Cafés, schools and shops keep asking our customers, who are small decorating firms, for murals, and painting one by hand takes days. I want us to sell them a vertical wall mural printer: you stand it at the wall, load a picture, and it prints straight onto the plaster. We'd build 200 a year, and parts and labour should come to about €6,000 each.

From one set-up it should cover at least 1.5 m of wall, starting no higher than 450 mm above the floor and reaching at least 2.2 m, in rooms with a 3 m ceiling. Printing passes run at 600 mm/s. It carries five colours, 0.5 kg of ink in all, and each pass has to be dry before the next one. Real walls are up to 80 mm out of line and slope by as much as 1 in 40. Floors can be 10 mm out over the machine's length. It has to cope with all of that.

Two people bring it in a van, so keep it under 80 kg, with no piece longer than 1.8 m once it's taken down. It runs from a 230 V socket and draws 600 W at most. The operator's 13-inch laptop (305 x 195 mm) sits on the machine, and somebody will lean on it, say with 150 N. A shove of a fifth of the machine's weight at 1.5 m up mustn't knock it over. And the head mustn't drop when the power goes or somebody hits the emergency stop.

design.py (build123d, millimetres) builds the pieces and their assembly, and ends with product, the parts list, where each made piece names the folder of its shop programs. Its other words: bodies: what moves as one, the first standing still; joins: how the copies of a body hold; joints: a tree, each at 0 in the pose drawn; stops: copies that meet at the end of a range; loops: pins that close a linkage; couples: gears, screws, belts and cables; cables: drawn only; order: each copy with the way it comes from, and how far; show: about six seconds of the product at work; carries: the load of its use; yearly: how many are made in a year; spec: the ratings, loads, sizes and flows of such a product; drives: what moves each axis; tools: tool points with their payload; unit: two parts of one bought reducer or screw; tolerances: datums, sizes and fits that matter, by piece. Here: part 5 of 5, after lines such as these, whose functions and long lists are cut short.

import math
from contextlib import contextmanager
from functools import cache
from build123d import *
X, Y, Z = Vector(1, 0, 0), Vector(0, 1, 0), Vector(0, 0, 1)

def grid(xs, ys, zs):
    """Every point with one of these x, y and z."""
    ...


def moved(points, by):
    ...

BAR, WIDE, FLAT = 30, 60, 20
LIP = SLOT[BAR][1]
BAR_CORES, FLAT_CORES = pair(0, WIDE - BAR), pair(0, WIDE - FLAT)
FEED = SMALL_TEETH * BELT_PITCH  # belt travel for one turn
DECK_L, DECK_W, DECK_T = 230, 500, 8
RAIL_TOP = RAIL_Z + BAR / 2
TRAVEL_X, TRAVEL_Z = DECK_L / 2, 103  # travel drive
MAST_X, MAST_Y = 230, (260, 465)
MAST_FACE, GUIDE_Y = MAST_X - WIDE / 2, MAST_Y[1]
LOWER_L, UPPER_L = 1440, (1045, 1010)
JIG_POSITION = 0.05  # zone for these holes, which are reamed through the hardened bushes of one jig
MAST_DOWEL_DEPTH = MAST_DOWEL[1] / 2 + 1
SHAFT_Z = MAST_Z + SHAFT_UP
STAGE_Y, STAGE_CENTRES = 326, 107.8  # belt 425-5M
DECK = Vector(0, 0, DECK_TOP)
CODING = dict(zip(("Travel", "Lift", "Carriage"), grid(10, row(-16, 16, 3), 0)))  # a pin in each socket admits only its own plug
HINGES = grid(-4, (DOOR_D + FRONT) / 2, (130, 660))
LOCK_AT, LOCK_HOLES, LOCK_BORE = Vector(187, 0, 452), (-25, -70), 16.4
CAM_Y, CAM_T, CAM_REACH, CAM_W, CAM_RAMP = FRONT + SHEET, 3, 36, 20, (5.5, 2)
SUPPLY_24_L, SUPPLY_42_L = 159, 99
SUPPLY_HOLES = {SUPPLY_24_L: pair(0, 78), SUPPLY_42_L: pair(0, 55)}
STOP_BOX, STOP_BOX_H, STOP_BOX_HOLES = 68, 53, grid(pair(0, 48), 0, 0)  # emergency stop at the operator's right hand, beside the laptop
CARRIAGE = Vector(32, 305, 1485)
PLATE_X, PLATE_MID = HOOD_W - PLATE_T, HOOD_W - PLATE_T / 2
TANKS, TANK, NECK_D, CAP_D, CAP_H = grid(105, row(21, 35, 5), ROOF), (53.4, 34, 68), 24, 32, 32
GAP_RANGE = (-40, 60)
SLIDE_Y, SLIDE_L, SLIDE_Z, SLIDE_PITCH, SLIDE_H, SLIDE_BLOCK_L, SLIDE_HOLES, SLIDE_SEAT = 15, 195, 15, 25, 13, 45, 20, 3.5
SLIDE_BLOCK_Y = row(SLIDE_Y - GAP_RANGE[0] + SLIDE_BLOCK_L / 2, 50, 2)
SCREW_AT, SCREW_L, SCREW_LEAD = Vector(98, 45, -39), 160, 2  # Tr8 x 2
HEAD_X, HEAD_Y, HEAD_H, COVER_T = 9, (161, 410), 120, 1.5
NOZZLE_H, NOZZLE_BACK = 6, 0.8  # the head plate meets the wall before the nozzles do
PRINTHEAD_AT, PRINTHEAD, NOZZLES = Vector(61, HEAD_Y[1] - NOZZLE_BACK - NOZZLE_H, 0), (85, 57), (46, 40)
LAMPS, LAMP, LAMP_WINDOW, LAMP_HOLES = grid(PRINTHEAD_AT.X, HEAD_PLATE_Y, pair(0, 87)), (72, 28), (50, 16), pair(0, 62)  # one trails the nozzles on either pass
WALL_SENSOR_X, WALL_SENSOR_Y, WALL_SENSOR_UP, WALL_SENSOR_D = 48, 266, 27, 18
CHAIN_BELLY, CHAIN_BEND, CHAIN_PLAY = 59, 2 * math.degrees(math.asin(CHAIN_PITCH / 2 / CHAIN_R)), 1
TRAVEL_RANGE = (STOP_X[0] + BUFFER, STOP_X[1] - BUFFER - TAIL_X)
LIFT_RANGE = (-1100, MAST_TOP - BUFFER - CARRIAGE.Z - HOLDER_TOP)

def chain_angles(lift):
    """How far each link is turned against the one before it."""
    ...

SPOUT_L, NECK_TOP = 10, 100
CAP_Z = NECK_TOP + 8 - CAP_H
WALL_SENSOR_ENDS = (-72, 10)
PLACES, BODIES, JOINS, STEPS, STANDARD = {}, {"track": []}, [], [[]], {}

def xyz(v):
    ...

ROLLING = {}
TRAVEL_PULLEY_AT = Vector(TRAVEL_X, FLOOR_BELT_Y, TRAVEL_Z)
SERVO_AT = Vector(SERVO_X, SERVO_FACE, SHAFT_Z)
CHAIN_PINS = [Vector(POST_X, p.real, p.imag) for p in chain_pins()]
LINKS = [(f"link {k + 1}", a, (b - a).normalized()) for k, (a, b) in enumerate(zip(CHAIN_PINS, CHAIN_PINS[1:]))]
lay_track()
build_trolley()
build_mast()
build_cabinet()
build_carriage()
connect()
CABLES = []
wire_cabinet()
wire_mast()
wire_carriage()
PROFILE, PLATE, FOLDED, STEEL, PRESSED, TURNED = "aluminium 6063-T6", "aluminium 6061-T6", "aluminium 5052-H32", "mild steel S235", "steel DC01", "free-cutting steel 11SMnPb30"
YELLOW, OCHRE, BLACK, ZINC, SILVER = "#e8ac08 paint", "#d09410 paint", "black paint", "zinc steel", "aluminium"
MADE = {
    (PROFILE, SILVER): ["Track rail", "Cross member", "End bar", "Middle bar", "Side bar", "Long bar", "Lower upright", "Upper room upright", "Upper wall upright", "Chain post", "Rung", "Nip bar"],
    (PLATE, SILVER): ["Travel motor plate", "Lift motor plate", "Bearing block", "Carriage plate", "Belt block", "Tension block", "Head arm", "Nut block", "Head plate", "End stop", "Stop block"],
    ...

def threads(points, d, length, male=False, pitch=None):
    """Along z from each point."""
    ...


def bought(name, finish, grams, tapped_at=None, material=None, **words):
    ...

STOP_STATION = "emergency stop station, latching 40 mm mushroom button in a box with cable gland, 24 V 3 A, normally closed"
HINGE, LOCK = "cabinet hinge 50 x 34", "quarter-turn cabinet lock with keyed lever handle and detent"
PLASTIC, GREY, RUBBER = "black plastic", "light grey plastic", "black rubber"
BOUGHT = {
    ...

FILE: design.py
    "Hinge frame leaf": bought(HINGE, YELLOW, 20, material="zinc"), "Hinge door leaf": bought(HINGE, YELLOW, 15, material="zinc"),
    "Lock housing": bought(LOCK, "chrome", 70, threads(grid(0, [-z for z in LOCK_HOLES], 0), 4, -5.5), "zinc"),
    "Lock handle": bought(LOCK, "chrome", 55, threads([Z * (CAM_Y - 10)], 5, 10 + CAM_T - 0.2), "zinc"),
    "Fan": bought("fan 80 x 25, 24 V 2 W", PLASTIC, 75),
    "Fan filter": bought("filter guard for an 80 mm fan", PLASTIC, 20, material="ABS"),
    "Start button": bought("push button 22 mm, green, 24 V 3 A, normally open", "#14502a plastic", 25, threads([Z * 0], 22, -14, True, 1)),
    "Stop button": bought(STOP_STATION, "#c0281e plastic", 45), "Stop box": bought(STOP_STATION, "#e8c808 plastic", 130, threads(STOP_BOX_HOLES, 4, 8)),
    "Button nut": bought("ring nut M22 x 1", PLASTIC, 3, threads([Z * 0], 22, 5, pitch=1)),
    **{f"{use} socket": bought(f"latching panel connector size 6B, 24 poles, 250 V 10 A, coding {k}", "grey paint", 130) for k, use in enumerate(CODING, 1)},
    **{f"{use} plug": bought(f"connector plug size 6B with two multi-hole cable glands, 24 poles, 250 V 10 A, coding {k}", "grey paint", 150) for k, use in enumerate(CODING, 1)},
    "Supply 24 V": bought("power supply 100-240 V to 24 V 6.5 A 156 W", SILVER, 480, threads(grid(0, SUPPLY_HOLES[SUPPLY_24_L], 0), 3, 4)),
    "Supply 42 V": bought("power supply 100-240 V to 42 V 1.6 A", SILVER, 300, threads(grid(0, SUPPLY_HOLES[SUPPLY_42_L], 0), 3, 4)),
    "Line filter": bought("mains filter 250 V 6 A", "steel", 130),
    "Stepper drive": bought("closed-loop stepper driver 24 V 5 A", BLACK, 280),
    "Servo drive": bought("servo amplifier 230 V 400 W with encoder output", "dark grey plastic", 900),
    "Braking resistor": bought("braking resistor 100 ohm, rated 60 W, aluminium housed, with leads", SILVER, 140),
    "Print board": bought("inkjet main board with USB and encoder input, 24 V 0.4 A", "green plastic", 120),
    "Head board": bought("piezo head driver board, 42 V 1 A", "green plastic", 60),
    "Hat rail": bought("top-hat rail EN 60715 35 x 7.5, 170 long", ZINC, 50, material=PRESSED),
    "Breaker": bought("mains switch and circuit breaker, two poles, 230 V C6, rail clip", GREY, 210),
    "Terminals": bought("terminal block, six ways, 400 V 24 A, rail clip", "grey plastic", 70),
    "Contactor": bought("contactor, four poles 20 A, coil 24 V, rail clip", GREY, 230),
    "Laptop supply": bought("power supply 100-240 V to 19 V 45 W, rail clip", "dark grey plastic", 160),
    "Mains inlet": bought("surface mains inlet 230 V 16 A with earth", PLASTIC, 120),
    "Mains plug": bought("mains connector 230 V 16 A with earth and cord grip", "#a89030 plastic", 70),
    "Laptop": bought("laptop 13 inch, 19 V 45 W", "#38383c plastic", 1400),
    "Display": bought("LCD module 16 x 4, blue, I2C, 5 V", "#5a22d8 plastic", 60),
    "Keypad": bought("keypad module with four push buttons, 5 V", "#d8b860 plastic", 12),
    "Ink tank": bought("ink tank 100 ml with outlet spout", PLASTIC, 22, threads([Z * CAP_Z], NECK_D, NECK_TOP - CAP_Z, True, 3), "HDPE"),
    "Tank cap": bought("vented screw cap 24 mm", PLASTIC, 8, threads([Z * 0], NECK_D, NECK_TOP - CAP_Z, pitch=3), "PP"),
    "Printhead": bought("piezo printhead, five channels, 42 V", PLASTIC, 90),
    "Damper": bought("self-sealing ink damper", "white plastic", 6, material="PP"),  # opens only to the head's suction: the tanks stand up to 1.6 kPa above the nozzles
    "UV lamp": bought("UV LED curing lamp 395 nm with fan, 24 V 20 W", SILVER, 190, threads(grid(LAMP_HOLES, 0, 0), 3, -10)),
    "Laser": bought("cross laser module 9 mm, 5 V 1 mW", "brass", 8),
    "Wall sensor": bought("ultrasonic distance sensor M18, 30 to 300 mm, 24 V, 0-10 V", "#c8b070 plastic", 45, threads([Z * WALL_SENSOR_ENDS[1]], WALL_SENSOR_D, -58, True, 1)),
    "Sensor nut": bought("thin nut M18 x 1", PLASTIC, 2, threads([Z * 0], WALL_SENSOR_D, 4, pitch=1)),
}


def joint(name, kind, on, moves, at, axis, **words):
    return {"name": name, "type": kind, "on": on, "moves": moves, "at": xyz(at), "axis": xyz(axis), **words}


def moves(seconds, **joints):
    return {"move": joints, "seconds": seconds}


def stroke(start, end):
    """One printing pass at scan speed; the cable chain's loop rolls along with it."""
    by, settling = 15 if end > start else -15, ("link 1", "link 8")
    bends = lambda lift: {body: round(now - drawn, 3) for (body, _, _), now, drawn in zip(LINKS, chain_angles(lift), chain_angles(0)) if body not in settling}
    return [{"move": {"lift": lift, **bends(lift)}, "seconds": round(abs(by) / SCAN_SPEED, 3), "steady": True} for lift in range(start + by, end + by, by)]


def joint_tolerances(z, way):
    """An upright's tolerances, from its end face and both pins' holes."""
    bores = moved(grid(BAR_CORES, 0, z), way * (MAST_DOWEL_DEPTH / 2))
    return {"general": "ISO 2768-mK", "datums": [xyz((0, (BAR - LIP) / 2, z)), *map(xyz, bores)],
            "features": [{"at": xyz(at), "size": "H7", "position": JIG_POSITION} for at in bores]}


SCAN_SPEED = 600
SLIDE_STOP_COPIES = [name for name in BODIES["carriage"] if name.startswith("Spacer")]

product = {
    "name": "Vertical wall mural printer",
    "yearly": 200,
    "pieces": {**{name: {"folder": name.lower().replace(" ", "_"), "material": material, "finish": finish} for (material, finish), names in MADE.items() for name in names},
               **BOUGHT, **STANDARD},
    "bodies": BODIES,
    "joins": JOINS,
    "tolerances": {"Lower upright": joint_tolerances(LOWER_L, -Z), "Upper room upright": joint_tolerances(0, Z), "Upper wall upright": joint_tolerances(0, Z),
                   "together": [["Head arm", "Head plate"]]},  # screwed together, reamed through the arm, and kept as a pair
    "joints": [
        joint("travel", "slide", "track", "trolley", (TRAVEL_X, DECK_W / 2, RAIL_TOP), X, range=TRAVEL_RANGE),
        joint("lift", "slide", "trolley", "carriage", (MAST_FACE - 10, GUIDE_Y, CARRIAGE.Z), Z, range=LIFT_RANGE),
        joint("gap", "slide", "carriage", "head", CARRIAGE + Vector(PLATE_X - 5, sum(SLIDE_BLOCK_Y) / 2, SLIDE_Z), Y, range=GAP_RANGE),
        joint("travel pulley", "hinge", "trolley", "travel pulley", TRAVEL_PULLEY_AT, Y),
        joint("lift shaft", "hinge", "trolley", "lift shaft", (MAST_X, STAGE_Y, SHAFT_Z), Y),
        joint("lift rotor", "hinge", "trolley", "lift rotor", SERVO_AT, Y),
        joint("gap screw", "hinge", "carriage", "gap screw", CARRIAGE + SCREW_AT, Y),
        *(joint(body, "hinge", "trolley", body, at, Y) for body, (_, at) in ROLLING.items()),
        joint("door", "hinge", "trolley", "door", DECK + HINGES[0], -Z, range=[0, 175], after={"latch": 90}),
        joint("latch", "hinge", "door", "latch", DECK + LOCK_AT, Y, range=[0, 90], holds_by=["Lock housing-1", "Lock handle-1"]),
        *(joint(body, "hinge", f"link {k}" if k else "trolley", body, at, X, range=[round(-CHAIN_PLAY - bend, 1), round(CHAIN_BEND - bend, 1)], limp=True)
          for k, ((body, at, _), bend) in enumerate(zip(LINKS, chain_angles(0)))),
    ],
    "loops": [{"between": [LINKS[-1][0], "carriage"], "at": xyz(CHAIN_PINS[-1]), "axis": xyz(X)}],
    "stops": [
        {"joint": "travel", "at": TRAVEL_RANGE[0], "between": ["Wheel plate-3", "Buffer-1"]},
        {"joint": "travel", "at": TRAVEL_RANGE[1], "between": ["Wheel plate-4", "Buffer-2"]},
        {"joint": "lift", "at": LIFT_RANGE[0], "between": ["Carriage floor-1", "Buffer-3"]},
        {"joint": "lift", "at": LIFT_RANGE[1], "between": ["Tank holder-1", "Buffer-4"]},
        {"joint": "gap", "at": GAP_RANGE[0], "between": ["Slide block-1", SLIDE_STOP_COPIES[0]]},
        {"joint": "gap", "at": GAP_RANGE[1], "between": ["Slide block-2", SLIDE_STOP_COPIES[1]]},
    ],
    "couples": [
        # Each drive is listed from the axis back to its motor; the power runs the other way
        *({"follows": f"floor roller {k}", "drive": "travel", "between": [f"Belt roller-{k}", "Floor belt-1"], "friction": True} for k in (1, 2)),
        # The pulley's teeth pull the trolley along the fixed belt; the roller only bends the belt round it
        {"follows": "travel pulley", "drive": "floor roller 1", "between": ["Motor pulley-1", "Belt roller-1"], "belt": "Floor belt bight-1", "crossed": True},
        # The grip is no wheel: it clamps the carriage to the belt's straight run
        {"follows": "lift shaft", "drive": "lift", "ratio": 360 / FEED, "between": ["Lift pulley-1", "Belt grip-1"], "belt": "Lift belt-1"},
        {"follows": "lift rotor", "drive": "lift shaft", "between": ["Motor pulley-2", "Large pulley-1"], "belt": "Motor belt-1"},
        {"follows": "top roller", "drive": "lift shaft", "between": ["Idler pulley-1", "Lift pulley-1"], "belt": "Lift belt-1"},
        {"follows": "gap screw", "drive": "gap", "ratio": -360 / SCREW_LEAD, "between": ["Gap screw-1", "Gap nut-1"], "unit": True},
        # The wheels roll on over the joint onto the left-hand rails
        *({"follows": f"{kind} {k + 1}", "drive": "travel", "between": [ROLLING[f"{kind} {k + 1}"][0], f"Track rail-{k // 2 * 2 + 1}"], "friction": True}
          for kind in ("wheel", "under roller") for k in range(4)),
    ],
    "drives": [
        {"joint": "travel", "by": ["Travel motor-1", "Travel motor shaft-1"], "rated": 400, "peak": 600, "speed": 100},  # 0.7 N m at 600 rpm x 10 x 0.92 on 15.9 mm
        {"joint": "lift", "by": ["Lift motor-1", "Lift motor rotor-1"], "rated": 220, "peak": 650, "speed": SCAN_SPEED, "brake": True},  # 1.27 N m x 3 x 0.92 on 15.9 mm
        {"joint": "gap", "by": ["Gap motor-1", "Gap screw-1"], "rated": 100, "peak": 200, "speed": 20},  # 0.12 N m at 600 rpm, 2 mm lead, 30%
    ],
    "tools": [{"on": "Printhead-1", "at": xyz(CARRIAGE + Vector(PRINTHEAD_AT.X, HEAD_Y[1] - NOZZLE_BACK, 0)), "payload_kg": 0.5}],  # the ink, which rides in the tanks on the carriage
    "carries": [{"on": ["Laptop tray-1"], "newtons": 150}],  # a hand leaning on the laptop
    # Rails and what hangs on them
    #   230 V, 6 A: yellow lead, inlet, breaker, filter, terminals (3 x 1 mm2 with earth) to the three supplies and, through the contactor, the servo drive.
    #     Earth runs from the terminals to studs on shell, lid and door, and through the middle connector to the servo and to a screw on the mast's foot plate.
    #   24 V, 6.5 A (Supply 24 V): motion board with three fans and four limit sensors 0.5 A, print board 0.4 A, contactor coil 0.1 A,
    #     and through the chain the gap board's controller, home sensor and two wall sensors 0.2 A.
    #   24 V behind the contactor: stepper drive 2.5 A, lift brake 0.3 A, gap motor 0.6 A (gap board "switched"), two UV lamps 1.7 A.
    #   42 V, 1.6 A (Supply 42 V): through the chain to the head board, and by two ribbons to the printhead.
    #   19 V, 2.4 A (Laptop supply): laptop.  5 V, 0.5 A, made on each of the two boards: controller; on the gap board also display, keypad and laser.
    #   Travel motor and encoder: stepper drive, lowest connector. Limit sensors: motion board "limits", same connector.
    #   Lift motor and encoder: servo drive, middle connector. Brake: motion board "brake", in the motor's cable. Braking resistor: the servo drive's chopper terminals.
    #   Step, direction and enable: motion board "servo" and "stepper", open collectors on the drives' 24 V inputs, 0.05 A in all.
    #   Gap motor: A4988 on the gap board. Fans: motion board "fan 1" to "fan 3". Print data: laptop, USB, print board, top connector, chain, head board.
    #   Drops are fired on the lift encoder's count: servo drive, print board "encoder". Lamps: motion board "lamps", lit only during a pass; top connector, chain.
    #   Gap board "link" to motion board "gap": RS-485 for commands, and a line that halts lift and travel when a wall sensor meets an obstacle or the wire breaks.
    #   Stop: 24 V, stop button, start button (bridged by the contactor's own contact), coil. Dropping it cuts all three drives and the lamps, and the brake closes.
    "cables": CABLES,
    "order": STEPS[0],
    "show": [moves(0.6, gap=-35), moves(1.2, travel=-500), moves(0.6, gap=20), *stroke(0, -1050), moves(0.3, travel=-470), *stroke(-1050, 645),
             moves(0.3, travel=-440), *stroke(645, 0), moves(1.1, gap=0, travel=0)],
    "spec": {"grams": 67000, "volts": 230, "watts": 600},
}
